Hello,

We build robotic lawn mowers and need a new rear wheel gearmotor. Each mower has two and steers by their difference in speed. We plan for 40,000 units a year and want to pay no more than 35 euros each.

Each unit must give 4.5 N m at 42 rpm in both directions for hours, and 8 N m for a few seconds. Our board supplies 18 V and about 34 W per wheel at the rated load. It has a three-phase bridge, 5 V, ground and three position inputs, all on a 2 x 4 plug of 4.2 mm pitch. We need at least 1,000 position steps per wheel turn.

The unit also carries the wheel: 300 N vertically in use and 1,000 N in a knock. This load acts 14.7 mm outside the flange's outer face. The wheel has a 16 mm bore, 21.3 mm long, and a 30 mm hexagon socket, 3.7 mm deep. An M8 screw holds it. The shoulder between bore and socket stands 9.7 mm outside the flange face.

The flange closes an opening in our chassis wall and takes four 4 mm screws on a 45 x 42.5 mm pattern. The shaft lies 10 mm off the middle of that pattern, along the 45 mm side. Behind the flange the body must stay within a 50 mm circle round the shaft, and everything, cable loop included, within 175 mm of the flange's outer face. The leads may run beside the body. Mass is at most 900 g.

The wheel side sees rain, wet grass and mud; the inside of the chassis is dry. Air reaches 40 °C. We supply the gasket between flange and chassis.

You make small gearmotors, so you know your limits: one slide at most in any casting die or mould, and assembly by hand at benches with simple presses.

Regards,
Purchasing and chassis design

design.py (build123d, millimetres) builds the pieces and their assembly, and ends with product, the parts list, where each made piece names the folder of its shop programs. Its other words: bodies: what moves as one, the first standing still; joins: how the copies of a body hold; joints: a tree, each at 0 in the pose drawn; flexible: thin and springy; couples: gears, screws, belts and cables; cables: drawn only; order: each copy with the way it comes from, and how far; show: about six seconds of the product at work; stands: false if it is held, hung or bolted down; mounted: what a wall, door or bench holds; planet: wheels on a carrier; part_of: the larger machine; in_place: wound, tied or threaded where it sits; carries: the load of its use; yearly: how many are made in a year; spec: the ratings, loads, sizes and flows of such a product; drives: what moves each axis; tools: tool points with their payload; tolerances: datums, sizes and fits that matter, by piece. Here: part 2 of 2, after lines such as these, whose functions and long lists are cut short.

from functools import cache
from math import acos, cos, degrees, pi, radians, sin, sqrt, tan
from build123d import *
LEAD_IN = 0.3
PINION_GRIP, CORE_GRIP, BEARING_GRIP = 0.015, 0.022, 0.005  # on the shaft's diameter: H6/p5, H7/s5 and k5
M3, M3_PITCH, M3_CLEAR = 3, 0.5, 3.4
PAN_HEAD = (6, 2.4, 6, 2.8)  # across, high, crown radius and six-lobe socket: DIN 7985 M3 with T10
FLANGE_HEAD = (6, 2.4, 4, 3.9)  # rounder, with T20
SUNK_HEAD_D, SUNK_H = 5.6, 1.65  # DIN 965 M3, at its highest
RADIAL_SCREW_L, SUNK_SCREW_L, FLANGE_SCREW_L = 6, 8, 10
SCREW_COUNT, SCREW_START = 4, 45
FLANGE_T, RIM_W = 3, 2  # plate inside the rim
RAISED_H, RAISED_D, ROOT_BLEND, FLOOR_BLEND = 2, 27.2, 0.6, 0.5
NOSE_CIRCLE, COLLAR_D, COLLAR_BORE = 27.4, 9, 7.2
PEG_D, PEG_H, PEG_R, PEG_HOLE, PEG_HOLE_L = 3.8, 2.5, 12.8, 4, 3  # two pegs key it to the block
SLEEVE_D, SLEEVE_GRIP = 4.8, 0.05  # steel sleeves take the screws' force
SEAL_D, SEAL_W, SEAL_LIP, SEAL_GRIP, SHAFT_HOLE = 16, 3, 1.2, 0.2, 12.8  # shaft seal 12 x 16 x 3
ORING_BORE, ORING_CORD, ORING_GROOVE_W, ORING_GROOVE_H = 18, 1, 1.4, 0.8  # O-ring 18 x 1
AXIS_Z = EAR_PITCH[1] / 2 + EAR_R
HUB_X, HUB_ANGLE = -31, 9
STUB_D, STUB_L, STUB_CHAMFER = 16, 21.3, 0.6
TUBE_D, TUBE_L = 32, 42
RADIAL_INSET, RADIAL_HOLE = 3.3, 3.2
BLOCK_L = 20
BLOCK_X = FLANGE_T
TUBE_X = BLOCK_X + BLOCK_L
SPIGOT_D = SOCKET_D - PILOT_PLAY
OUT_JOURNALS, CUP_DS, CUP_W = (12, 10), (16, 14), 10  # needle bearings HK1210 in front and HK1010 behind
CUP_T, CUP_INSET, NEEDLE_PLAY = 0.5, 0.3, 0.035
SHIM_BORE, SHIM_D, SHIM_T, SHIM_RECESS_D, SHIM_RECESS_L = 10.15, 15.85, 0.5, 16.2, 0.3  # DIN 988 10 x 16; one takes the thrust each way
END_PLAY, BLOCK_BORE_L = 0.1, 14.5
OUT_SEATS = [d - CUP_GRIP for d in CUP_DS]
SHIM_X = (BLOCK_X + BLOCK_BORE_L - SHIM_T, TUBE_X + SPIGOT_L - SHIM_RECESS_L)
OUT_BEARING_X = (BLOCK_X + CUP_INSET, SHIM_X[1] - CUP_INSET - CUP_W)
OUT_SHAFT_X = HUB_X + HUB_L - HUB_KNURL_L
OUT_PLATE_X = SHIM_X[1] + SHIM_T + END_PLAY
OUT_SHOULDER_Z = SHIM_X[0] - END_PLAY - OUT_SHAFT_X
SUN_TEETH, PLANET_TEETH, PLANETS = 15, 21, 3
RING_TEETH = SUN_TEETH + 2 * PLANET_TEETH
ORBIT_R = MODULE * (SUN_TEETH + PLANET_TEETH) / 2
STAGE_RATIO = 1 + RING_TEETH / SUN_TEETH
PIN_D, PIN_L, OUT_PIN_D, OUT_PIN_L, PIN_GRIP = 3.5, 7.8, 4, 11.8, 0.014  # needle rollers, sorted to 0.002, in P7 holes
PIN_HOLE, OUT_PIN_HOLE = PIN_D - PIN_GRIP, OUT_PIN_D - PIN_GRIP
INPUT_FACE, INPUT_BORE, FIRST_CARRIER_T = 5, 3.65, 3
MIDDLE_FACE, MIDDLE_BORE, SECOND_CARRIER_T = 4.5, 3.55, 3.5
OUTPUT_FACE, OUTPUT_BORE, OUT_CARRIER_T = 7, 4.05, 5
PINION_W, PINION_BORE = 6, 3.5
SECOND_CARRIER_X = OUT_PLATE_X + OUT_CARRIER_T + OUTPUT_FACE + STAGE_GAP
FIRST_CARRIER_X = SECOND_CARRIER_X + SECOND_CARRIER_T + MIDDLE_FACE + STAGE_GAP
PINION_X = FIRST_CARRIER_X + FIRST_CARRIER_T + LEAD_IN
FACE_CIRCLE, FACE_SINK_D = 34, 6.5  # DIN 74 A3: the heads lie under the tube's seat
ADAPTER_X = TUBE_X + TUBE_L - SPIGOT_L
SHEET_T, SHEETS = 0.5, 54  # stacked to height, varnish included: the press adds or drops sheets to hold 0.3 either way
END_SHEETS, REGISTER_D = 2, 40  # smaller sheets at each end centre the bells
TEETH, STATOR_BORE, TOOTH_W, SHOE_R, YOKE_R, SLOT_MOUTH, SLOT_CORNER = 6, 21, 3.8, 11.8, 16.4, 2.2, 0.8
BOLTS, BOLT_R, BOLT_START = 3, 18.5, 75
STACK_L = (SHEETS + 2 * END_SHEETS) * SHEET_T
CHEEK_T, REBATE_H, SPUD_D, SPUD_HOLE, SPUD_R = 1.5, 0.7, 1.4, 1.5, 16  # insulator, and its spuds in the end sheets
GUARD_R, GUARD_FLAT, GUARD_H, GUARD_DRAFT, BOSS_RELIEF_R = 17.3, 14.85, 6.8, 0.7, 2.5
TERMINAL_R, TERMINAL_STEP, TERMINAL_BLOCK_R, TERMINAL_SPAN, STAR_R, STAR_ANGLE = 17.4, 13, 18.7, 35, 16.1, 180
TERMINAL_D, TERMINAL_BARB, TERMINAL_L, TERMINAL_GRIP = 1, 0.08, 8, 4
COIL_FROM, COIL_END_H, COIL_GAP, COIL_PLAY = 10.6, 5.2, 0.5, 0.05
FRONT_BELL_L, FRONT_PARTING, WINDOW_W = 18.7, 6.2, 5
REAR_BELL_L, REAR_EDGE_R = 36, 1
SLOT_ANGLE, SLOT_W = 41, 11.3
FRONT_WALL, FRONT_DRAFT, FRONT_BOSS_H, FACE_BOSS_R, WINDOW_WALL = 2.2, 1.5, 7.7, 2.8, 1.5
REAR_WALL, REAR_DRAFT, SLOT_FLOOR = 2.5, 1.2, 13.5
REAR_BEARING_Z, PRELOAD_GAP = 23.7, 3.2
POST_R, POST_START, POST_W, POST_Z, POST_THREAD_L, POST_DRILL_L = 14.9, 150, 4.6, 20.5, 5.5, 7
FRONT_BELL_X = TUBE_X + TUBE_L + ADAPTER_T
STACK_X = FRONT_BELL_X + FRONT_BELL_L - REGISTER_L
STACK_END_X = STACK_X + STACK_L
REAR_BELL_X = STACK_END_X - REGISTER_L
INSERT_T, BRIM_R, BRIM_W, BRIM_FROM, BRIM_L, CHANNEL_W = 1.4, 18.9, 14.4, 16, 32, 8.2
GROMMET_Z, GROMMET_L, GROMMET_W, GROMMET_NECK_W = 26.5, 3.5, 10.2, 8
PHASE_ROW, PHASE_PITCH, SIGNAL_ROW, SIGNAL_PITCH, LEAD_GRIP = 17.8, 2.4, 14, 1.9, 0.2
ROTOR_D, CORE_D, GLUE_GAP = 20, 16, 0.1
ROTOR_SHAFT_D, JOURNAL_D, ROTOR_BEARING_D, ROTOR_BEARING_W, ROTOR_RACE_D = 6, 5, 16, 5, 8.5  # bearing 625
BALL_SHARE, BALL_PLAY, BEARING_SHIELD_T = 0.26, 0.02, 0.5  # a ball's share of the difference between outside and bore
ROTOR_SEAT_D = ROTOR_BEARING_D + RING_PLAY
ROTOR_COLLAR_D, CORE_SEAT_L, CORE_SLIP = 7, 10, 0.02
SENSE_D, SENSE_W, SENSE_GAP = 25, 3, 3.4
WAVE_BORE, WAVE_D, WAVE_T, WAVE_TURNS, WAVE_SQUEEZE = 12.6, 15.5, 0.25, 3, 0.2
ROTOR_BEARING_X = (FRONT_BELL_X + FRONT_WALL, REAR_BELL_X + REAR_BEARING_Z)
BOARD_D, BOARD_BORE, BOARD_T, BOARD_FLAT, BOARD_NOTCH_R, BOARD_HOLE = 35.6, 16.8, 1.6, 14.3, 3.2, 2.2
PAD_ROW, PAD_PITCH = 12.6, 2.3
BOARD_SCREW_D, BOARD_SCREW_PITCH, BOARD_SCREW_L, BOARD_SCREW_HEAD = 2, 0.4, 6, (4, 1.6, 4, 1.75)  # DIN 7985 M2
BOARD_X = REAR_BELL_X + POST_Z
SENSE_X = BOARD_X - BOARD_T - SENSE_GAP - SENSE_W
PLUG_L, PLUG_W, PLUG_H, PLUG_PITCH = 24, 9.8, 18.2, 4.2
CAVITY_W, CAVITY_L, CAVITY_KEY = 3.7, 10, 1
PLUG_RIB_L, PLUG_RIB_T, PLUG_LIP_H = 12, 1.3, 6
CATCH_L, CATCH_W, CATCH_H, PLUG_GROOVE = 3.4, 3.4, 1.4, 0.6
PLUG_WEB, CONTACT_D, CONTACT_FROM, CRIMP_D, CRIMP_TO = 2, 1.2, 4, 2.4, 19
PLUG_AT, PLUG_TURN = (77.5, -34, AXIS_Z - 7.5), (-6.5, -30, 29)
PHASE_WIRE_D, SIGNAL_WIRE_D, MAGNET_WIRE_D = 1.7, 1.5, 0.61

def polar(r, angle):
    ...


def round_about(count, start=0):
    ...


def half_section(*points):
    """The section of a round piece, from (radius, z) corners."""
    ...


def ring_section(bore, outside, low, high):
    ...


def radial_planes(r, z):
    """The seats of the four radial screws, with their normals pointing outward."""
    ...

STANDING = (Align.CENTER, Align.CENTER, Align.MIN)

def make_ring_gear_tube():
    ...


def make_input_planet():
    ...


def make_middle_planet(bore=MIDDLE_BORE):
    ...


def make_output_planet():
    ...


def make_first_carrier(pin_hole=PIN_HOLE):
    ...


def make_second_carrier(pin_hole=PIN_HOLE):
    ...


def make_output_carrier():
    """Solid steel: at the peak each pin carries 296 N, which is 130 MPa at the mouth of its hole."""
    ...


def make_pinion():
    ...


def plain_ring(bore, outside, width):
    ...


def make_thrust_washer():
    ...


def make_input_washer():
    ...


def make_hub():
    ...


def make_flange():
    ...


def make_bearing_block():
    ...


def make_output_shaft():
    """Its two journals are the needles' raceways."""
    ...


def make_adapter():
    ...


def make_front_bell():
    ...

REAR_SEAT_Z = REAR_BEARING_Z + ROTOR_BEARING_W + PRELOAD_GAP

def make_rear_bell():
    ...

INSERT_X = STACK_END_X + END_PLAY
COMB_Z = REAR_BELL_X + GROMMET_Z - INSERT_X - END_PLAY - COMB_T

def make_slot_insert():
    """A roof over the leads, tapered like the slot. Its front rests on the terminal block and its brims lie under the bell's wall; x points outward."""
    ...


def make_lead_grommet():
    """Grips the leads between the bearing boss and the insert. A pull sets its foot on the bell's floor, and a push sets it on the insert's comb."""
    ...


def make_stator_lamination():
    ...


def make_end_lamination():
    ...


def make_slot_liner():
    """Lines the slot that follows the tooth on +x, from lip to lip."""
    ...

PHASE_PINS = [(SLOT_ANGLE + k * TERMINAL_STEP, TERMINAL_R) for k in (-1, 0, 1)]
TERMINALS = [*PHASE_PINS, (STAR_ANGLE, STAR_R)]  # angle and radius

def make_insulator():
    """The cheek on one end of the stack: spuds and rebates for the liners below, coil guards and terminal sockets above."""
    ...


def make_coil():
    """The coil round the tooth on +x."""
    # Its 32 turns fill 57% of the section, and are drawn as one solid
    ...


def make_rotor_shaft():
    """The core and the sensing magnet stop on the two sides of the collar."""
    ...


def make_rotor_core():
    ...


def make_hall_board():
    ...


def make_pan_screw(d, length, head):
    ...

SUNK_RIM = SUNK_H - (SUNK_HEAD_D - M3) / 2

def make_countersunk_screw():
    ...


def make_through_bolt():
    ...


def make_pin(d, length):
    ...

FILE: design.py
def make_terminal_pin():
    """Four ribs are swaged on its foot. They cut into the socket, whose wall is not stretched."""
    with BuildPart() as pin:
        Cylinder(TERMINAL_D / 2, TERMINAL_L, align=STANDING)
        chamfer(pin.edges().filter_by(GeomType.CIRCLE), 2 * END_PLAY)
        with Locations((0, 0, TERMINAL_GRIP / 2)), PolarLocations(0, 2, angular_range=180):
            Box(TERMINAL_D + TERMINAL_BARB, TERMINAL_D / 8, TERMINAL_GRIP / 2)
    return pin.part


def make_needle_bearing(journal, outside):
    """A drawn cup with two lips."""
    r, race, lip, c = outside / 2, outside / 2 - CUP_T, journal / 2 + LEAD_IN, LEAD_IN
    with BuildPart() as cup:
        revolve(half_section((lip, 0), (r - c, 0), (r, c), (r, CUP_W - c), (r - c, CUP_W), (lip, CUP_W), (lip, CUP_W - CUP_T), (race, CUP_W - CUP_T),
                             (race, CUP_T), (lip, CUP_T)), Axis.Z)
        revolve(ring_section(journal + NEEDLE_PLAY, 2 * race, 3 * CUP_T, CUP_W - 3 * CUP_T), Axis.Z)  # the row of needles
    return cup.part


def make_bearing(bore, race_d, outside, width):
    """A ball bearing: its inner ring, and its outer ring with balls and shields."""
    pitch_r, ball_r, land_d = (bore + outside) / 4, BALL_SHARE * (outside - bore) / 2, bore + outside - race_d
    with BuildPart() as inner:
        revolve(ring_section(bore, race_d, 0, width), Axis.Z)
        with Locations((0, 0, width / 2)):
            Torus(pitch_r, ball_r + BALL_PLAY, mode=Mode.SUBTRACT)
    with BuildPart() as outer:
        revolve(ring_section(land_d, outside, 0, width), Axis.Z)
        chamfer(outer.edges().filter_by(GeomType.CIRCLE).group_by(SortBy.RADIUS)[-1], LEAD_IN)
        for z in (END_PLAY, width - END_PLAY - BEARING_SHIELD_T):
            revolve(ring_section(race_d + END_PLAY, land_d, z, z + BEARING_SHIELD_T), Axis.Z)
        with Locations((0, 0, width / 2)):
            Torus(pitch_r, ball_r)  # the row of balls
    return inner.part, outer.part


def make_shaft_seal():
    r, lip, shell = (SEAL_D + SEAL_GRIP) / 2, OUT_JOURNALS[0] / 2, SEAL_W / 4
    with BuildPart() as seal:
        revolve(half_section((r, 0), (r, SEAL_W), (r - shell, SEAL_W), (r - shell, 1), (lip + shell, 1), (lip + shell, SEAL_W - LEAD_IN),
                             (lip + LEAD_IN, SEAL_W - LEAD_IN), (lip - END_PLAY, SEAL_W - 1), (lip + LEAD_IN, 0)), Axis.Z)
    return seal.part


def make_o_ring():
    with BuildPart() as ring:
        Torus((ORING_BORE + ORING_CORD) / 2, ORING_CORD / 2)
    return ring.part


def make_wave_washer():
    """Three turns, crest to crest. It presses on the bearing's outer ring."""
    # Free, it stands 5.4 high; in its gap it gives 17 N, and 10 to 24 N if the stack is 0.9 off. Drawn with straight flanks
    rise, crest, trough = (PRELOAD_GAP + WAVE_SQUEEZE - WAVE_T) / WAVE_TURNS, WAVE_BORE / 8, WAVE_BORE / 2 - 1
    with BuildPart() as washer:
        with BuildSketch(Plane.XZ):
            for k in range(WAVE_TURNS):
                middle, ends = (k + 1 - k % 2) * rise, (k + k % 2) * rise
                wave = [(-WAVE_D, ends), (-trough, ends), (-crest, middle), (crest, middle), (trough, ends), (WAVE_D, ends)]
                Polygon(*wave, *[(x, z + WAVE_T) for x, z in wave[::-1]], align=None)
        extrude(amount=WAVE_D, both=True)
        revolve(ring_section(WAVE_BORE, WAVE_D, -1, 2 * PRELOAD_GAP), Axis.Z, mode=Mode.INTERSECT)
    return washer.part


CAVITIES = [(y * PLUG_PITCH, z * PLUG_PITCH) for y in (-0.5, 0.5) for z in (1.5, 0.5, -0.5, -1.5)]
KEYED_CAVITIES = (0, 3, 5, 6)


def make_plug():
    """The mouth is at x = 0, and the wires enter at x = PLUG_L."""
    w, h, t, half, key = PLUG_W / 2, PLUG_H / 2, PLUG_RIB_T, CAVITY_W / 2, CAVITY_KEY
    with BuildPart() as plug:
        Box(PLUG_L, PLUG_W, PLUG_H, align=(Align.MIN, Align.CENTER, Align.CENTER))
        with Locations(*[(PLUG_L - PLUG_RIB_L / 2, y, side * z) for y, z in ((w, h + t / 3), (-w - t / 4, h)) for side in (-1, 1)]):
            Box(PLUG_RIB_L, t, t)
        with Locations(*[(PLUG_L - t / 2, -w - t / 2, side * (h - PLUG_LIP_H / 2)) for side in (-1, 1)]):
            Box(t, t, PLUG_LIP_H)
        with BuildSketch(Plane.YZ), Locations((w, 0)):
            Rectangle(PLUG_GROOVE, PLUG_GROOVE, rotation=45)
        extrude(amount=PLUG_L, mode=Mode.SUBTRACT)
        with BuildSketch():
            Polygon((1, -w), (CATCH_L, -w - CATCH_H), (1 + CATCH_L, -w - CATCH_H), (1 + CATCH_L, -w), align=None)
        extrude(amount=CATCH_W / 2, both=True)
        with BuildSketch(Plane.YZ):
            for k, place in enumerate(CAVITIES):
                with Locations(place):
                    if k in KEYED_CAVITIES:
                        Polygon((-half, -half), (half - key, -half), (half, key - half), (half, half - key), (half - key, half), (-half, half), align=None)
                    else:
                        Rectangle(CAVITY_W, CAVITY_W)
        extrude(amount=CAVITY_L, mode=Mode.SUBTRACT)
        with BuildSketch(Plane.YZ.offset(CAVITY_L + PLUG_WEB)), Locations(*CAVITIES):
            Rectangle(CAVITY_W, CAVITY_W)
        extrude(amount=PLUG_L, mode=Mode.SUBTRACT)
        with BuildSketch(Plane.YZ), Locations(*CAVITIES):
            Circle(CONTACT_D / 2)
        extrude(amount=PLUG_L, mode=Mode.SUBTRACT)
    return plug.part


def make_plug_contact():
    with BuildPart() as contact:
        with BuildSketch(Plane.YZ.offset(CONTACT_FROM)):
            Circle(CONTACT_D / 2)
        extrude(amount=CRIMP_TO - CONTACT_FROM)
        with BuildSketch(Plane.YZ.offset(CAVITY_L + PLUG_WEB)):
            Circle(CRIMP_D / 2)
        extrude(amount=CRIMP_TO - CAVITY_L - PLUG_WEB)
    return contact.part


# ---------------------------------------------------------------- places

def station(x, angle=0, r=0):
    """On the axis at x, or r beside it; the angle runs from +y toward +z."""
    return Plane((x, 0, AXIS_Z), x_dir=(0, 1, 0), z_dir=(1, 0, 0)).location * Rot(0, 0, angle) * Pos(r, 0, 0)


def in_motor(x, angle=0, r=0):
    """Like station, with the angle counted from the first through-bolt."""
    return station(x, BOLT_START + angle, r)


FORWARD = Rot(180, 0, 0)  # turns a piece's z toward the wheel
PLUG_PLACE = Pos(PLUG_AT) * Rot(0, 0, PLUG_TURN[0]) * Rot(0, PLUG_TURN[1], 0) * Rot(PLUG_TURN[2], 0, 0)
STAGES = {  # the carrier plate's station and thickness, the planets' face
    "output": (OUT_PLATE_X, OUT_CARRIER_T, OUTPUT_FACE),
    "second": (SECOND_CARRIER_X, SECOND_CARRIER_T, MIDDLE_FACE),
    "first": (FIRST_CARRIER_X, FIRST_CARRIER_T, INPUT_FACE),
}
PLANET_X = {name: x + plate + END_PLAY for name, (x, plate, face) in STAGES.items()}
WASHER_X = {name: PLANET_X[name] + face + END_PLAY for name, (x, plate, face) in STAGES.items()}
END_SHEET_X = [x + k * SHEET_T for x in (STACK_X, STACK_END_X - END_SHEETS * SHEET_T) for k in range(END_SHEETS)]
TERMINAL_X = STACK_END_X + GUARD_H - TERMINAL_GRIP

if __name__ == "__main__":
    sheet, end_sheet, insulator, coil = make_stator_lamination(), make_end_lamination(), make_insulator(), make_coil()
    input_planet, middle_planet, output_planet, washer = make_input_planet(), make_middle_planet(), make_output_planet(), make_thrust_washer()
    output_pin, pin, liner = make_pin(OUT_PIN_D, OUT_PIN_L), make_pin(PIN_D, PIN_L), make_slot_liner()
    front_bearing, rear_bearing = (make_needle_bearing(*sizes) for sizes in zip(OUT_JOURNALS, CUP_DS))
    shim, sleeve = plain_ring(SHIM_BORE, SHIM_D, SHIM_T), plain_ring(M3_CLEAR, SLEEVE_D, FLANGE_T)
    rotor_inner, rotor_outer = make_bearing(JOURNAL_D, ROTOR_RACE_D, ROTOR_BEARING_D, ROTOR_BEARING_W)
    radial_screw, flange_screw = make_pan_screw(M3, RADIAL_SCREW_L, PAN_HEAD), make_pan_screw(M3, FLANGE_SCREW_L, FLANGE_HEAD)
    board_screw, sunk_screw, bolt = make_pan_screw(BOARD_SCREW_D, BOARD_SCREW_L, BOARD_SCREW_HEAD), make_countersunk_screw(), make_through_bolt()
    terminal, contact = make_terminal_pin(), make_plug_contact()
    radial_seats = radial_planes(TUBE_D / 2, RADIAL_INSET) + radial_planes(TUBE_D / 2, TUBE_L - RADIAL_INSET)
    sunk_x = TUBE_X + TUBE_L + (FACE_SINK_D - SUNK_HEAD_D) / 2 - SUNK_RIM

    assembly = Compound(children=[
        station(0) * make_flange(),  # Flange-1
        *[station(0, a, NOSE_CIRCLE / 2) * FORWARD * flange_screw for a in round_about(SCREW_COUNT, SCREW_START)],  # Flange screw
        *[station(0, a, NOSE_CIRCLE / 2) * sleeve for a in round_about(SCREW_COUNT, SCREW_START)],  # Flange sleeve
        station(SEAL_LIP - RAISED_H) * make_shaft_seal(),  # Shaft seal-1
        station(FLANGE_T - ORING_GROOVE_H / 2) * make_o_ring(),  # O-ring-1
        *[station(x) * shim for x in SHIM_X],  # Shim
        station(BLOCK_X) * make_bearing_block(),  # Bearing block-1
        station(HUB_X, HUB_ANGLE) * make_hub(),  # Hub-1
        station(OUT_SHAFT_X) * make_output_shaft(),  # Output shaft-1
        station(OUT_BEARING_X[0]) * front_bearing,  # Front needle bearing-1
        station(OUT_BEARING_X[1]) * rear_bearing,  # Rear needle bearing-1
        station(TUBE_X) * make_ring_gear_tube(),  # Ring gear tube-1
        *[station(TUBE_X) * seat.location * radial_screw for seat in radial_seats],  # Radial screw
        station(OUT_PLATE_X) * make_output_carrier(),  # Output carrier-1
        station(SECOND_CARRIER_X) * make_second_carrier(),  # Second carrier-1
        station(FIRST_CARRIER_X) * make_first_carrier(),  # First carrier-1
        *[station(OUT_PLATE_X, a, ORBIT_R) * output_pin for a in round_about(PLANETS)],  # Output planet pin
        *[station(SECOND_CARRIER_X, a, ORBIT_R) * pin for a in round_about(PLANETS)],  # Middle planet pin
        *[station(FIRST_CARRIER_X, a, ORBIT_R) * pin for a in round_about(PLANETS)],  # Input planet pin
        *[station(PLANET_X["output"], a, ORBIT_R) * output_planet for a in round_about(PLANETS)],  # Output planet
        *[station(PLANET_X["second"], a, ORBIT_R) * middle_planet for a in round_about(PLANETS)],  # Middle planet
        *[station(PLANET_X["first"], a, ORBIT_R) * input_planet for a in round_about(PLANETS)],  # Input planet
        *[station(WASHER_X[s]) * washer for s in ("second", "output")],  # Thrust washer
        station(WASHER_X["first"]) * make_input_washer(),  # Input washer-1
        station(PINION_X) * make_pinion(),  # Pinion-1
        station(ADAPTER_X) * make_adapter(),  # Adapter-1
        *[station(sunk_x, a, FACE_CIRCLE / 2) * FORWARD * sunk_screw for a in round_about(SCREW_COUNT)],  # Adapter screw
        in_motor(FRONT_BELL_X) * make_front_bell(),  # Front bell-1
        *[in_motor(FRONT_BELL_X + FRONT_PARTING, a, BOLT_R) * FORWARD * bolt for a in round_about(BOLTS)],  # Through-bolt
        *[in_motor(x) * end_sheet for x in END_SHEET_X],  # End lamination
        *[in_motor(STACK_X + (END_SHEETS + k) * SHEET_T) * sheet for k in range(SHEETS)],  # Stator lamination
        *[in_motor(STACK_X, a) * liner for a in round_about(TEETH)],  # Slot liner
        in_motor(STACK_X) * FORWARD * insulator,  # Insulator-1
        in_motor(STACK_END_X) * insulator,  # Insulator-2
        *[in_motor(STACK_X + STACK_L / 2, a) * coil for a in round_about(TEETH)],  # Stator coil
        *[in_motor(TERMINAL_X, a, r) * terminal for a, r in TERMINALS],  # Terminal pin
        station(PINION_X) * make_rotor_shaft(),  # Rotor shaft-1
        station(STACK_X) * make_rotor_core(),  # Rotor core-1
        station(STACK_X) * plain_ring(CORE_D + GLUE_GAP, ROTOR_D, STACK_L),  # Rotor magnet-1
        station(SENSE_X) * plain_ring(ROTOR_SHAFT_D + GLUE_GAP, SENSE_D, SENSE_W),  # Sensing magnet-1
        *[station(x) * rotor_inner for x in ROTOR_BEARING_X],  # Rotor bearing inner ring
        *[station(x) * rotor_outer for x in ROTOR_BEARING_X],  # Rotor bearing outer ring
        station(REAR_BELL_X + REAR_SEAT_Z) * FORWARD * make_wave_washer(),  # Wave washer-1
        in_motor(REAR_BELL_X, SLOT_ANGLE) * make_rear_bell(),  # Rear bell-1
        in_motor(BOARD_X) * FORWARD * make_hall_board(),  # Hall board-1
        *[in_motor(BOARD_X - BOARD_T, a, POST_R) * FORWARD * board_screw for a in round_about(2, POST_START)],  # Board screw
        in_motor(INSERT_X, SLOT_ANGLE) * Pos(BRIM_R, 0, 0) * Rot(0, -REAR_DRAFT, 0) * Pos(-BRIM_R, 0, 0) * make_slot_insert(),  # Slot insert-1
        in_motor(REAR_BELL_X + GROMMET_Z, SLOT_ANGLE) * make_lead_grommet(),  # Lead grommet-1
        PLUG_PLACE * make_plug(),  # Plug-1
        *[PLUG_PLACE * Pos(0, y, z) * contact for y, z in CAVITIES],  # Plug contact
    ])


# ---------------------------------------------------------------- wiring

def point(place):
    return [round(v, 2) for v in place.position]


def in_slot(x, out, across):
    """A point in the leads' channel."""
    return point(in_motor(x, SLOT_ANGLE) * Pos(out, across, 0))


def cable(d, finish, points, first, last):
    ends = {0: [first], len(points) - 1: [last]}
    return {"d": d, "finish": finish, "through": [["frame", p, *ends.get(k, [])] for k, p in enumerate(points)]}


TAIL_X = REAR_BELL_X + REAR_BELL_L
INTO_PLUG = [round(v, 3) for v in (PLUG_PLACE * Pos(-1, 0, 0)).position - PLUG_PLACE.position]
LOOPS = {  # colour: plug cavity, and the free loop from the tail to the plug as (x, y, height over the axis)
    "white": (0, [(149.5, -11.5, 17.5), (149, -17, 20.5), (139.5, -22.5, 21), (129, -27, 17.5), (117.5, -34, 15), (108, -39, 12)]),
    "orange": (1, [(151.5, -9, 17), (152.5, -11.5, 21.5), (143.5, -17.5, 22.5), (134.5, -23, 18), (126, -29, 13.5), (114.5, -36, 10)]),
    "blue": (2, [(150, -7, 18.5), (151.5, -8.5, 22), (145, -15.5, 21.5), (136.5, -23, 16), (125.5, -31, 11.5), (117, -35.5, 7)]),
    "yellow": (3, [(155, -10, 13.5), (153, -12, 19), (142.5, -20.5, 19.5), (137, -24.5, 14), (129.5, -29.5, 9.5), (121.5, -34, 5.5)]),
    "red": (4, [(152.5, -9, 15), (152.5, -13, 15), (143.5, -21.5, 14), (137.5, -23.5, 9), (121, -31.5, 8.5), (109.5, -33, 8.5)]),
    "green": (5, [(149.5, -4, 18.5), (147, -8.5, 24.5), (137, -16, 23.5), (124, -23.5, 18), (113.5, -33, 13.5), (107, -36, 9.5)]),
    "brown": (6, [(151, -5, 17), (151, -6.5, 22), (144.5, -13.5, 20.5), (137, -20.5, 15.5), (126.5, -27, 11), (115, -31.5, 6.5)]),
    "black": (7, [(148, -11.5, 15), (147, -15, 18.5), (141, -20.5, 15), (132.5, -23.5, 11.5), (122, -27, 9), (112.5, -29.5, 7)]),
}
PHASE_COLOURS = ("white", "orange", "blue")
SIGNAL_COLOURS = ("yellow", "black", "red", "brown", "green")  # Hall 1, ground, 5 V, Hall 3, Hall 2
SIGNAL_OUT = 15.4  # clear of the floor's edge
GROMMET_FACES = (REAR_BELL_X + GROMMET_Z, REAR_BELL_X + GROMMET_Z + GROMMET_L)


def lead(colour, d, inside):
    cavity, loop = LOOPS[colour]
    plug = [point(PLUG_PLACE * Pos(x, *CAVITIES[cavity])) for x in (PLUG_L + 3, PLUG_L, CRIMP_TO)]
    return cable(d, f"{colour} plastic", inside + [[x, y, AXIS_Z + z] for x, y, z in loop] + plug, [1, 0, 0], INTO_PLUG)


def phase_lead(k):
    start = point(in_motor(TERMINAL_X + TERMINAL_L, *PHASE_PINS[2 - k]))
    way = [in_slot(x, PHASE_ROW, (1 - k) * PHASE_PITCH) for x in (BOARD_X - BOARD_T, INSERT_X + COMB_Z, GROMMET_FACES[1])]
    return lead(PHASE_COLOURS[k], PHASE_WIRE_D, [start, *way])


def signal_lead(k):
    side = 2 - k
    way = [in_slot(BOARD_X, PAD_ROW, side * PAD_PITCH), *[in_slot(x, SIGNAL_ROW, side * SIGNAL_PITCH) for x in GROMMET_FACES],
           in_slot(TAIL_X - 1, SIGNAL_OUT, side * SIGNAL_PITCH)]
    return lead(SIGNAL_COLOURS[k], SIGNAL_WIRE_D, way)


def coil_link(start, end, level):
    """Magnet wire behind the coils, from one (x, radius, angle) to another."""
    steps = max(2, round(abs(end[2] - start[2]) / 25))
    way = [(STACK_END_X + GUARD_H + 1.5 + level, 14 - level, start[2] + (end[2] - start[2]) * k / steps) for k in range(1, steps)]
    points = [point(in_motor(x, a, r)) for x, r, a in (start, *way, end)]
    return {"d": MAGNET_WIRE_D, "finish": "copper", "through": [["frame", p] for p in points]}


def on_coil(angle):
    return STACK_END_X + CHEEK_T + COIL_END_H, (SHOE_R + GUARD_FLAT) / 2, angle


def on_terminal(angle, r):
    return TERMINAL_X + TERMINAL_L - 2.5, r - TERMINAL_D / 2, angle


WINDING = [link for k in range(3) for link in (
    coil_link(on_terminal(*PHASE_PINS[k]), on_coil(60 * k + (5 if k < 2 else -5)), 0),
    coil_link(on_coil(60 * k + (-5 if k < 2 else 5)), on_coil(60 * k + 175), 0.6 * k),
    coil_link(on_coil(60 * k + 185), on_terminal(STAR_ANGLE, STAR_R), 0.3))]


# ---------------------------------------------------------------- the product

def copies(name, count, first=1):
    return [f"{name}-{k}" for k in range(first, first + count)]


def put(names, way, travel):
    return {"put": [names] if isinstance(names, str) else names, "from": way, "travel": travel}


def male_thread(d, pitch, start, length):
    return [{"male": True, "d": d, "pitch": pitch, "from": [0, 0, -start], "to": [0, 0, -length]}]


def hinge(name, on, place):
    return {"name": name, "type": "hinge", "on": on, "moves": name, "at": list(place.position), "axis": [1, 0, 0]}


WHEEL_AT = [HUB_X + STUB_L - 5, 0, AXIS_Z]
WHEEL_SIDE, TAIL_SIDE, SLOT_SIDE = [-1, 0, 0], [1, 0, 0], [0, *polar(1, BOLT_START + SLOT_ANGLE)]
SHEET_STACK = copies("End lamination", END_SHEETS) + copies("Stator lamination", SHEETS) + copies("End lamination", END_SHEETS, END_SHEETS + 1)
GEAR_TRAIN = {  # stage: the carrier's body, the carrier, its pins, its planets, the sun's body, the sun
    "output": ("wheel", "Output carrier-1", copies("Output planet pin", PLANETS), copies("Output planet", PLANETS), "second carrier", "Second carrier-1"),
    "second": ("second carrier", "Second carrier-1", copies("Middle planet pin", PLANETS), copies("Middle planet", PLANETS), "first carrier", "First carrier-1"),
    "first": ("first carrier", "First carrier-1", copies("Input planet pin", PLANETS), copies("Input planet", PLANETS), "rotor", "Pinion-1"),
}
PLANET_BODIES = [(f"{stage} planet {k + 1}", stage, k) for stage in GEAR_TRAIN for k in range(PLANETS)]
PLANET_PIN = {"bought": "hardened needle roller 3.5 x 7.8, DIN 5402 grade G2, gauge 0/-0.002", "material": "bearing steel 100Cr6", "finish": "steel"}
ROTOR_BEARING = {"bought": "ball bearing 625-ZZ C3, 5 x 16 x 5", "material": "bearing steel 100Cr6", "finish": "steel"}
PLUG_NAME = "supply connector Mini-Fit Jr. 2 x 4, pitch 4.2, with crimp contacts 9 A"


def rotor_bearing(k):
    return [f"Rotor bearing inner ring-{k}", f"Rotor bearing outer ring-{k}"]


def carrier_group(stage):
    _, carrier, pins, *_ = GEAR_TRAIN[stage]
    return {"group": f"{stage} carrier", "steps": [{"put": [carrier]}, put(pins, TAIL_SIDE, 15)]}


def planet_steps(stage):
    """One at a time, each turned into mesh as it drops onto its pin."""
    return [put(planet, TAIL_SIDE, 35) for planet in GEAR_TRAIN[stage][3]]


def radial_steps(first):
    return [put(f"Radial screw-{first + k}", [0, *polar(1, a)], 12) for k, a in enumerate(round_about(SCREW_COUNT, SCREW_START))]


def fit(d, z, size, **more):
    return {"at": [d / 2, 0, z], "size": size, **more}


def carrier_limits(plate, pin_hole):
    holes = [{"at": [*polar(ORBIT_R, a), plate / 2], "d": pin_hole, "size": "JS7", "position": 0.03} for a in round_about(PLANETS)]
    return {"general": "ISO 2768-mK", "features": holes}


product = {
    "name": "Robotic mower wheel gearmotor",
    "yearly": 40000,
    "part_of": "robotic lawn mower",
    "stands": False,
    "mounted": ["Flange-1"],
    "pieces": {
        "Flange": {"folder": "flange", "material": "PA6-GF30", "finish": "#232226 plastic"},
        "Hub": {"folder": "hub", "material": "aluminium 6061-T6", "finish": "aluminium"},
        "Bearing block": {"folder": "bearing_block", "material": "aluminium 6061-T6", "finish": "aluminium"},
        "Output shaft": {"folder": "output_shaft", "material": "case-hardening steel 16MnCr5", "finish": "zinc steel"},
        "Ring gear tube": {"folder": "ring_gear_tube", "material": "alloy steel 42CrMo4", "finish": "blackened steel"},
        "Output carrier": {"folder": "output_carrier", "material": "alloy steel 42CrMo4", "finish": "steel"},
        "Second carrier": {"folder": "second_carrier", "material": "sintered steel", "finish": "steel"},
        "First carrier": {"folder": "first_carrier", "material": "sintered steel", "finish": "steel"},
        "Output planet": {"folder": "output_planet", "material": "case-hardening steel 16MnCr5", "finish": "steel"},
        "Middle planet": {"folder": "middle_planet", "material": "sintered steel", "finish": "steel"},
        "Input planet": {"folder": "input_planet", "material": "acetal (POM)", "finish": "white plastic"},
        "Thrust washer": {"folder": "thrust_washer", "material": "spring steel", "finish": "steel"},
        "Input washer": {"folder": "input_washer", "material": "spring steel", "finish": "steel"},
        "Pinion": {"folder": "pinion", "material": "case-hardening steel 16MnCr5", "finish": "steel"},
        "Adapter": {"folder": "adapter", "material": "zinc", "finish": "zinc"},
        "Front bell": {"folder": "front_bell", "material": "zinc", "finish": "zinc"},
        "Rear bell": {"folder": "rear_bell", "material": "zinc", "finish": "zinc"},
        "Stator lamination": {"folder": "stator_lamination", "material": "electrical steel M400-50A", "finish": "steel"},
        "End lamination": {"folder": "end_lamination", "material": "electrical steel M400-50A", "finish": "steel"},
        "Insulator": {"folder": "insulator", "material": "PBT-GF30", "finish": "black plastic"},
        "Rotor shaft": {"folder": "rotor_shaft", "material": "steel C45", "finish": "steel"},
        "Rotor core": {"folder": "rotor_core", "material": "free-cutting steel 11SMnPb30", "finish": "steel"},
        "Slot insert": {"folder": "slot_insert", "material": "PA6", "finish": "#2b2b30 plastic"},
        "Lead grommet": {"folder": "lead_grommet", "material": "rubber NBR", "finish": "black rubber"},
        "Hall board": {"folder": "hall_board", "material": "FR4", "finish": "green plastic"},
        # Only the film and the wire are bought, on reels: the liners are cut and creased as they go in, and the coils are wound on the teeth
        "Slot liner": {"bought": "polyester slot insulation film 0.25, slit to 30, class F", "material": "PET", "finish": "white plastic", "flexible": True},
        "Stator coil": {"bought": "enamelled copper wire 0.56, class F, motor winding of 32 turns, 18 V 2.1 A", "material": "copper", "finish": "copper", "grams": 6.3},
        "Terminal pin": {"bought": "tinned brass bobbin pin 1 x 8 with a star-swaged foot", "material": "brass", "finish": "tin"},
        "Rotor magnet": {"bought": "bonded NdFeB ring magnet 20 x 16.1 x 29, 4 poles, Br 0.65 T", "finish": "dark grey paint", "grams": 19},
        "Sensing magnet": {"bought": "bonded ferrite ring magnet 25 x 6.1 x 3, 4 poles on its face", "finish": "dark grey plastic", "grams": 5},
        "Front needle bearing": {"bought": "drawn cup needle roller bearing HK1210, 12 x 16 x 10", "material": "bearing steel 100Cr6", "finish": "steel", "grams": 4.6},
        "Rear needle bearing": {"bought": "drawn cup needle roller bearing HK1010, 10 x 14 x 10", "material": "bearing steel 100Cr6", "finish": "steel", "grams": 4.1},
        "Rotor bearing inner ring": ROTOR_BEARING,
        "Rotor bearing outer ring": ROTOR_BEARING,
        "Wave washer": {"bought": "bearing preload wave washer, 3 turns crest to crest, 15.5 x 12.6 x 0.25, free height 5.4, 7.6 N/mm", "material": "spring steel",
                        "finish": "steel", "flexible": True},
        "Shim": {"bought": "hardened shim ring DIN 988 10 x 16 x 0.5", "material": "spring steel", "finish": "steel"},
        "Shaft seal": {"bought": "radial shaft seal G 12 x 16 x 3 NBR", "material": "rubber NBR", "finish": "black rubber"},
        "O-ring": {"bought": "ORING 18x1", "material": "rubber NBR"},
        "Output planet pin": {"bought": "hardened needle roller 4 x 11.8, DIN 5402 grade G2, gauge 0/-0.002", "material": "bearing steel 100Cr6", "finish": "steel"},
        "Middle planet pin": PLANET_PIN,
        "Input planet pin": PLANET_PIN,
        "Flange sleeve": {"bought": "compression limiter for M3, 3.4 x 4.8 x 3", "material": "steel", "finish": "zinc steel"},

        # The seal under each head closes the flange's holes, which lie outside the O-ring; it is left undrawn
        "Flange screw": {"bought": "six-lobe pan head screw M3x10, T20, sealed under the head, thread lock", "material": "steel", "finish": "zinc steel",
                         "threads": male_thread(M3, M3_PITCH, 0, FLANGE_SCREW_L)},
        "Radial screw": {"bought": "six-lobe pan head screw DIN 7985 M3x6, thread lock", "material": "steel", "finish": "zinc steel",
                         "threads": male_thread(M3, M3_PITCH, 0, RADIAL_SCREW_L)},
        "Adapter screw": {"bought": "six-lobe countersunk screw DIN 965 M3x8, thread lock", "material": "steel", "finish": "zinc steel",
                          "threads": male_thread(M3, M3_PITCH, SUNK_H, SUNK_SCREW_L)},
        "Through-bolt": {"bought": "ISO4762 M2.5x50", "finish": "zinc steel"},  # goes in with thread lock
        "Board screw": {"bought": "six-lobe pan head screw DIN 7985 M2x6, thread lock", "material": "steel", "finish": "zinc steel",
                        "threads": male_thread(BOARD_SCREW_D, BOARD_SCREW_PITCH, 0, BOARD_SCREW_L)},
        "Plug": {"bought": PLUG_NAME, "material": "PA6", "finish": "white plastic", "grams": 2.6},
        "Plug contact": {"bought": PLUG_NAME, "material": "brass", "finish": "tin", "grams": 0.15},
    },
    "bodies": {
        "frame": ["Flange-1"],
        "wheel": ["Hub-1", "Output shaft-1", "Output carrier-1", *GEAR_TRAIN["output"][2]],
        # The thrust washers lie free on the suns; each is listed with the carrier beside it
        "second carrier": ["Second carrier-1", "Thrust washer-2", *GEAR_TRAIN["second"][2]],
        "first carrier": ["First carrier-1", "Thrust washer-1", *GEAR_TRAIN["first"][2]],
        "rotor": ["Rotor shaft-1", "Rotor core-1", "Rotor magnet-1", "Sensing magnet-1", "Pinion-1", *copies("Rotor bearing inner ring", 2)],
        **{name: [GEAR_TRAIN[stage][3][k]] for name, stage, k in PLANET_BODIES},
    },
    "joins": [
        ["Hub-1", "Output shaft-1", "press"],  # on a knurl, with sealant
        ["Output carrier-1", "Output shaft-1", "press"],  # on a knurl
        ["Front needle bearing-1", "Bearing block-1", "press"],
        ["Rear needle bearing-1", "Bearing block-1", "press"],
        *[[sleeve, "Flange-1", "press"] for sleeve in copies("Flange sleeve", SCREW_COUNT)],
        ["Shaft seal-1", "Flange-1", "press"],
        *[[pin, carrier, "press"] for _, carrier, pins, *_ in GEAR_TRAIN.values() for pin in pins],
        ["Pinion-1", "Rotor shaft-1", "press"],
        ["Rotor core-1", "Rotor shaft-1", "press"],
        ["Rotor magnet-1", "Rotor core-1", "glue"],
        ["Sensing magnet-1", "Rotor shaft-1", "glue"],  # both magnets are then magnetised in one fixture, which times the Hall signals
        *[[ring, "Rotor shaft-1", "press"] for ring in copies("Rotor bearing inner ring", 2)],
        *[[a, b, "glue"] for a, b in zip(SHEET_STACK, SHEET_STACK[1:])],  # the strip comes with bonding varnish, and the stack is baked
        *[[name, cheek, "tie"] for name in copies("Stator coil", TEETH) for cheek in copies("Insulator", 2)],
        *[[pin, "Insulator-2", "press"] for pin in copies("Terminal pin", len(TERMINALS))],
    ],
    "joints": [
        hinge("wheel", "frame", station(SHIM_X[0])),
        # These two carriers have no bearing: they float, centred by their planets and suns
        hinge("second carrier", "frame", station(SECOND_CARRIER_X)),
        hinge("first carrier", "frame", station(FIRST_CARRIER_X)),
        hinge("rotor", "frame", station(STACK_X + STACK_L / 2)),
        *[hinge(name, GEAR_TRAIN[stage][0], station(PLANET_X[stage] + STAGES[stage][2] / 2, k * 360 / PLANETS, ORBIT_R)) for name, stage, k in PLANET_BODIES],
    ],
    "couples": [
        *[{"follows": name, "drive": GEAR_TRAIN[stage][0], "ratio": -RING_TEETH / PLANET_TEETH, "planet": True,
           "between": [GEAR_TRAIN[stage][3][k], "Ring gear tube-1"]} for name, stage, k in PLANET_BODIES],
        *[{"follows": sun_body, "drive": body, "ratio": STAGE_RATIO, "planet": True, "between": [sun, planets[0]]}
          for body, _, _, planets, sun_body, sun in GEAR_TRAIN.values()],
    ],
    # Hot, the motor has 0.027 N m per A and 1.0 ohm between two phases (cold, 0.029 and 0.8); it takes 17 V at 4,650 rpm and 2.1 A.
    # Through 110.6 to 1, 2.1 A give 4.5 N m at 42 rpm even at 73% for gears, seal and bearings; about 78% is to be expected.
    # The losses, 10 to 13 W, warm the case by 45 to 55 K. The peak is the controller's current limit, which it allows for seconds.
    "drives": [{"joint": "wheel", "by": ["Stator coil-1", "Rotor magnet-1"], "rated": 4.5, "peak": 8, "speed": 252, "brake": False}],
    "tools": [{"on": "Hub-1", "at": WHEEL_AT, "payload_kg": 30}],  # the rated wheel load
    "carries": [{"on": ["Hub-1"], "newtons": 300, "way": [0, 0, 1]}],
    # The board's circuit for a stop without power has yet to be worked out with the buyer.
    # Supply, all through the plug from the mower's main board, which holds the fuse, the bridge and the current limit:
    #   18 V bridge, 2.1 A rated and 3.8 A peak: white, orange and blue (0.5 mm2) to the terminal pins; two coils a phase, in star
    #   5 V, 18 mA: red and black (0.25 mm2) to the Hall board
    #   Hall signals, open drain with pull-ups: yellow, green and brown (0.25 mm2) to the controller's inputs
    "cables": [*[phase_lead(k) for k in range(3)], *[signal_lead(k) for k in range(5)], *WINDING],
    "order": [
        # The phase leads come cut and crimped. They are soldered to the wound stator's pins and pressed into the comb of the slot insert
        {"group": "stator", "steps": [
            {"put": SHEET_STACK[:1]}, *[put(name, TAIL_SIDE, 5) for name in SHEET_STACK[1:]], put("Insulator-1", WHEEL_SIDE, 10),
            put(copies("Slot liner", TEETH), TAIL_SIDE, 35), put("Insulator-2", TAIL_SIDE, 10), put(copies("Terminal pin", len(TERMINALS)), TAIL_SIDE, 10),
            {"put": copies("Stator coil", TEETH), "in_place": "wound"}, put("Slot insert-1", SLOT_SIDE, 10)]},
        {"group": "rotor", "steps": [
            {"put": ["Rotor shaft-1"]}, put("Rotor core-1", WHEEL_SIDE, 65), put("Rotor magnet-1", WHEEL_SIDE, 65), put("Sensing magnet-1", TAIL_SIDE, 25),
            put(rotor_bearing(1), WHEEL_SIDE, 25), put(rotor_bearing(2), TAIL_SIDE, 10), put("Pinion-1", WHEEL_SIDE, 10)]},
        # The sensor leads are put through the grommet and soldered to the board on the bench, and go down the open slot with them.
        # The insert then brings the phase leads down the same slot and lays them in the grommet's open grooves, so nothing is threaded in the bell
        {"group": "motor", "steps": [
            {"put": ["Rear bell-1"]}, put("Wave washer-1", WHEEL_SIDE, 40), put("Lead grommet-1", WHEEL_SIDE, 40), put("Hall board-1", WHEEL_SIDE, 30),
            put(copies("Board screw", 2), WHEEL_SIDE, 30), put("@rotor", WHEEL_SIDE, 40), put("@stator", WHEEL_SIDE, 105), put("Front bell-1", WHEEL_SIDE, 40),
            put(copies("Through-bolt", BOLTS), WHEEL_SIDE, 60), put("Adapter-1", WHEEL_SIDE, 20), put(copies("Adapter screw", SCREW_COUNT), WHEEL_SIDE, 20)]},
        *[carrier_group(stage) for stage in GEAR_TRAIN],
        {"group": "flange", "steps": [
            {"put": ["Flange-1"]}, put(copies("Flange sleeve", SCREW_COUNT), TAIL_SIDE, 10), put("Shaft seal-1", TAIL_SIDE, 10), put("O-ring-1", TAIL_SIDE, 10)]},
        # Pinion, carrier and hub are pressed on while the far end of their shaft can be supported, so no bearing takes the force
        {"put": ["Bearing block-1"]},
        put("Rear needle bearing-1", TAIL_SIDE, 15),
        put("Shim-1", WHEEL_SIDE, 20),
        put("Front needle bearing-1", WHEEL_SIDE, 15),
        put("Output shaft-1", WHEEL_SIDE, 40),
        put("Shim-2", TAIL_SIDE, 10),
        put("@output carrier", TAIL_SIDE, 15),
        put("@flange", WHEEL_SIDE, 25),
        put(copies("Flange screw", SCREW_COUNT), WHEEL_SIDE, 15),
        put("Hub-1", WHEEL_SIDE, 15),
        # From here the gearbox stands on its hub, and each greased gear is dropped in from above, in sight
        put("Ring gear tube-1", TAIL_SIDE, 25),
        *radial_steps(1),
        *planet_steps("output"),
        put("Thrust washer-2", TAIL_SIDE, 30),
        put("@second carrier", TAIL_SIDE, 35),
        *planet_steps("second"),
        put("Thrust washer-1", TAIL_SIDE, 20),
        put("@first carrier", TAIL_SIDE, 25),
        *planet_steps("first"),
        put("Input washer-1", TAIL_SIDE, 10),
        put("@motor", TAIL_SIDE, 20),
        *radial_steps(1 + SCREW_COUNT),
        put(["Plug-1", *copies("Plug contact", len(CAVITIES))], [0, -1, 0], 20),
    ],
    # Seats are drawn at the middle of their fits
    "tolerances": {
        # The stub enters the wheel's bore. The hexagon keeps the size of its bar, which is ordered to h11
        "Hub": {"general": "ISO 2768-mK", "features": [fit(STUB_D, STUB_L / 2, "h9")]},
        "Bearing block": {"general": "ISO 2768-mK", "datums": [[0, PEG_R, 0], [OUT_SEATS[0] / 2, 0, CUP_W / 2]],
                          "features": [fit(OUT_SEATS[0], CUP_W / 2, "JS6"), fit(OUT_SEATS[1], BLOCK_L, "JS6", position=0.02),
                                       fit(SPIGOT_D, BLOCK_L + 1, "js7", position=0.03)]},
        "Output shaft": {"general": "ISO 2768-mK",
                         "features": [fit(OUT_JOURNALS[0], OUT_SHOULDER_Z - CUP_W, "h5", ra=0.2), fit(OUT_JOURNALS[1], OUT_SHOULDER_Z + CUP_W / 2, "h5", ra=0.2)]},
        "Output carrier": carrier_limits(OUT_CARRIER_T, OUT_PIN_HOLE),
        "Second carrier": carrier_limits(SECOND_CARRIER_T, PIN_HOLE),
        "First carrier": carrier_limits(FIRST_CARRIER_T, PIN_HOLE),
        "Rotor shaft": {"general": "ISO 2768-mK",
                        "features": [fit(PINION_BORE + PINION_GRIP, PINION_W / 2, "js5"),
                                     fit(ROTOR_SHAFT_D + CORE_GRIP, STACK_END_X - CORE_SEAT_L / 2 - PINION_X, "js5")]},
        "Front bell": {"general": "ISO 2768-mK", "features": [fit(ROTOR_SEAT_D, FRONT_WALL + ROTOR_BEARING_W / 2, "JS7", position=0.03)]},
        "Rear bell": {"general": "ISO 2768-mK", "features": [fit(ROTOR_SEAT_D, REAR_BEARING_Z + ROTOR_BEARING_W / 2, "JS7", position=0.03)]},
    },
    "show": [{"move": {"wheel": 540}, "seconds": 2.5, "steady": True}, {"move": {"wheel": 180}, "seconds": 1.5}, {"move": {"wheel": 720}, "seconds": 2.5, "steady": True}],
    "spec": {
        "grams": 780, "volts": 18, "watts": 34, "rpm": 4650,
        "mates": [["Hub-1", "M8"]],
        # 300 N is the rated wheel load, and 1,000 N a knock
        "loads": [*[{"on": "Hub-1", "newtons": newtons, "way": [0, 0, 1], "at": WHEEL_AT} for newtons in (300, 1000)], {"joint": "wheel", "newton_metres": 4.5}],
    },
}
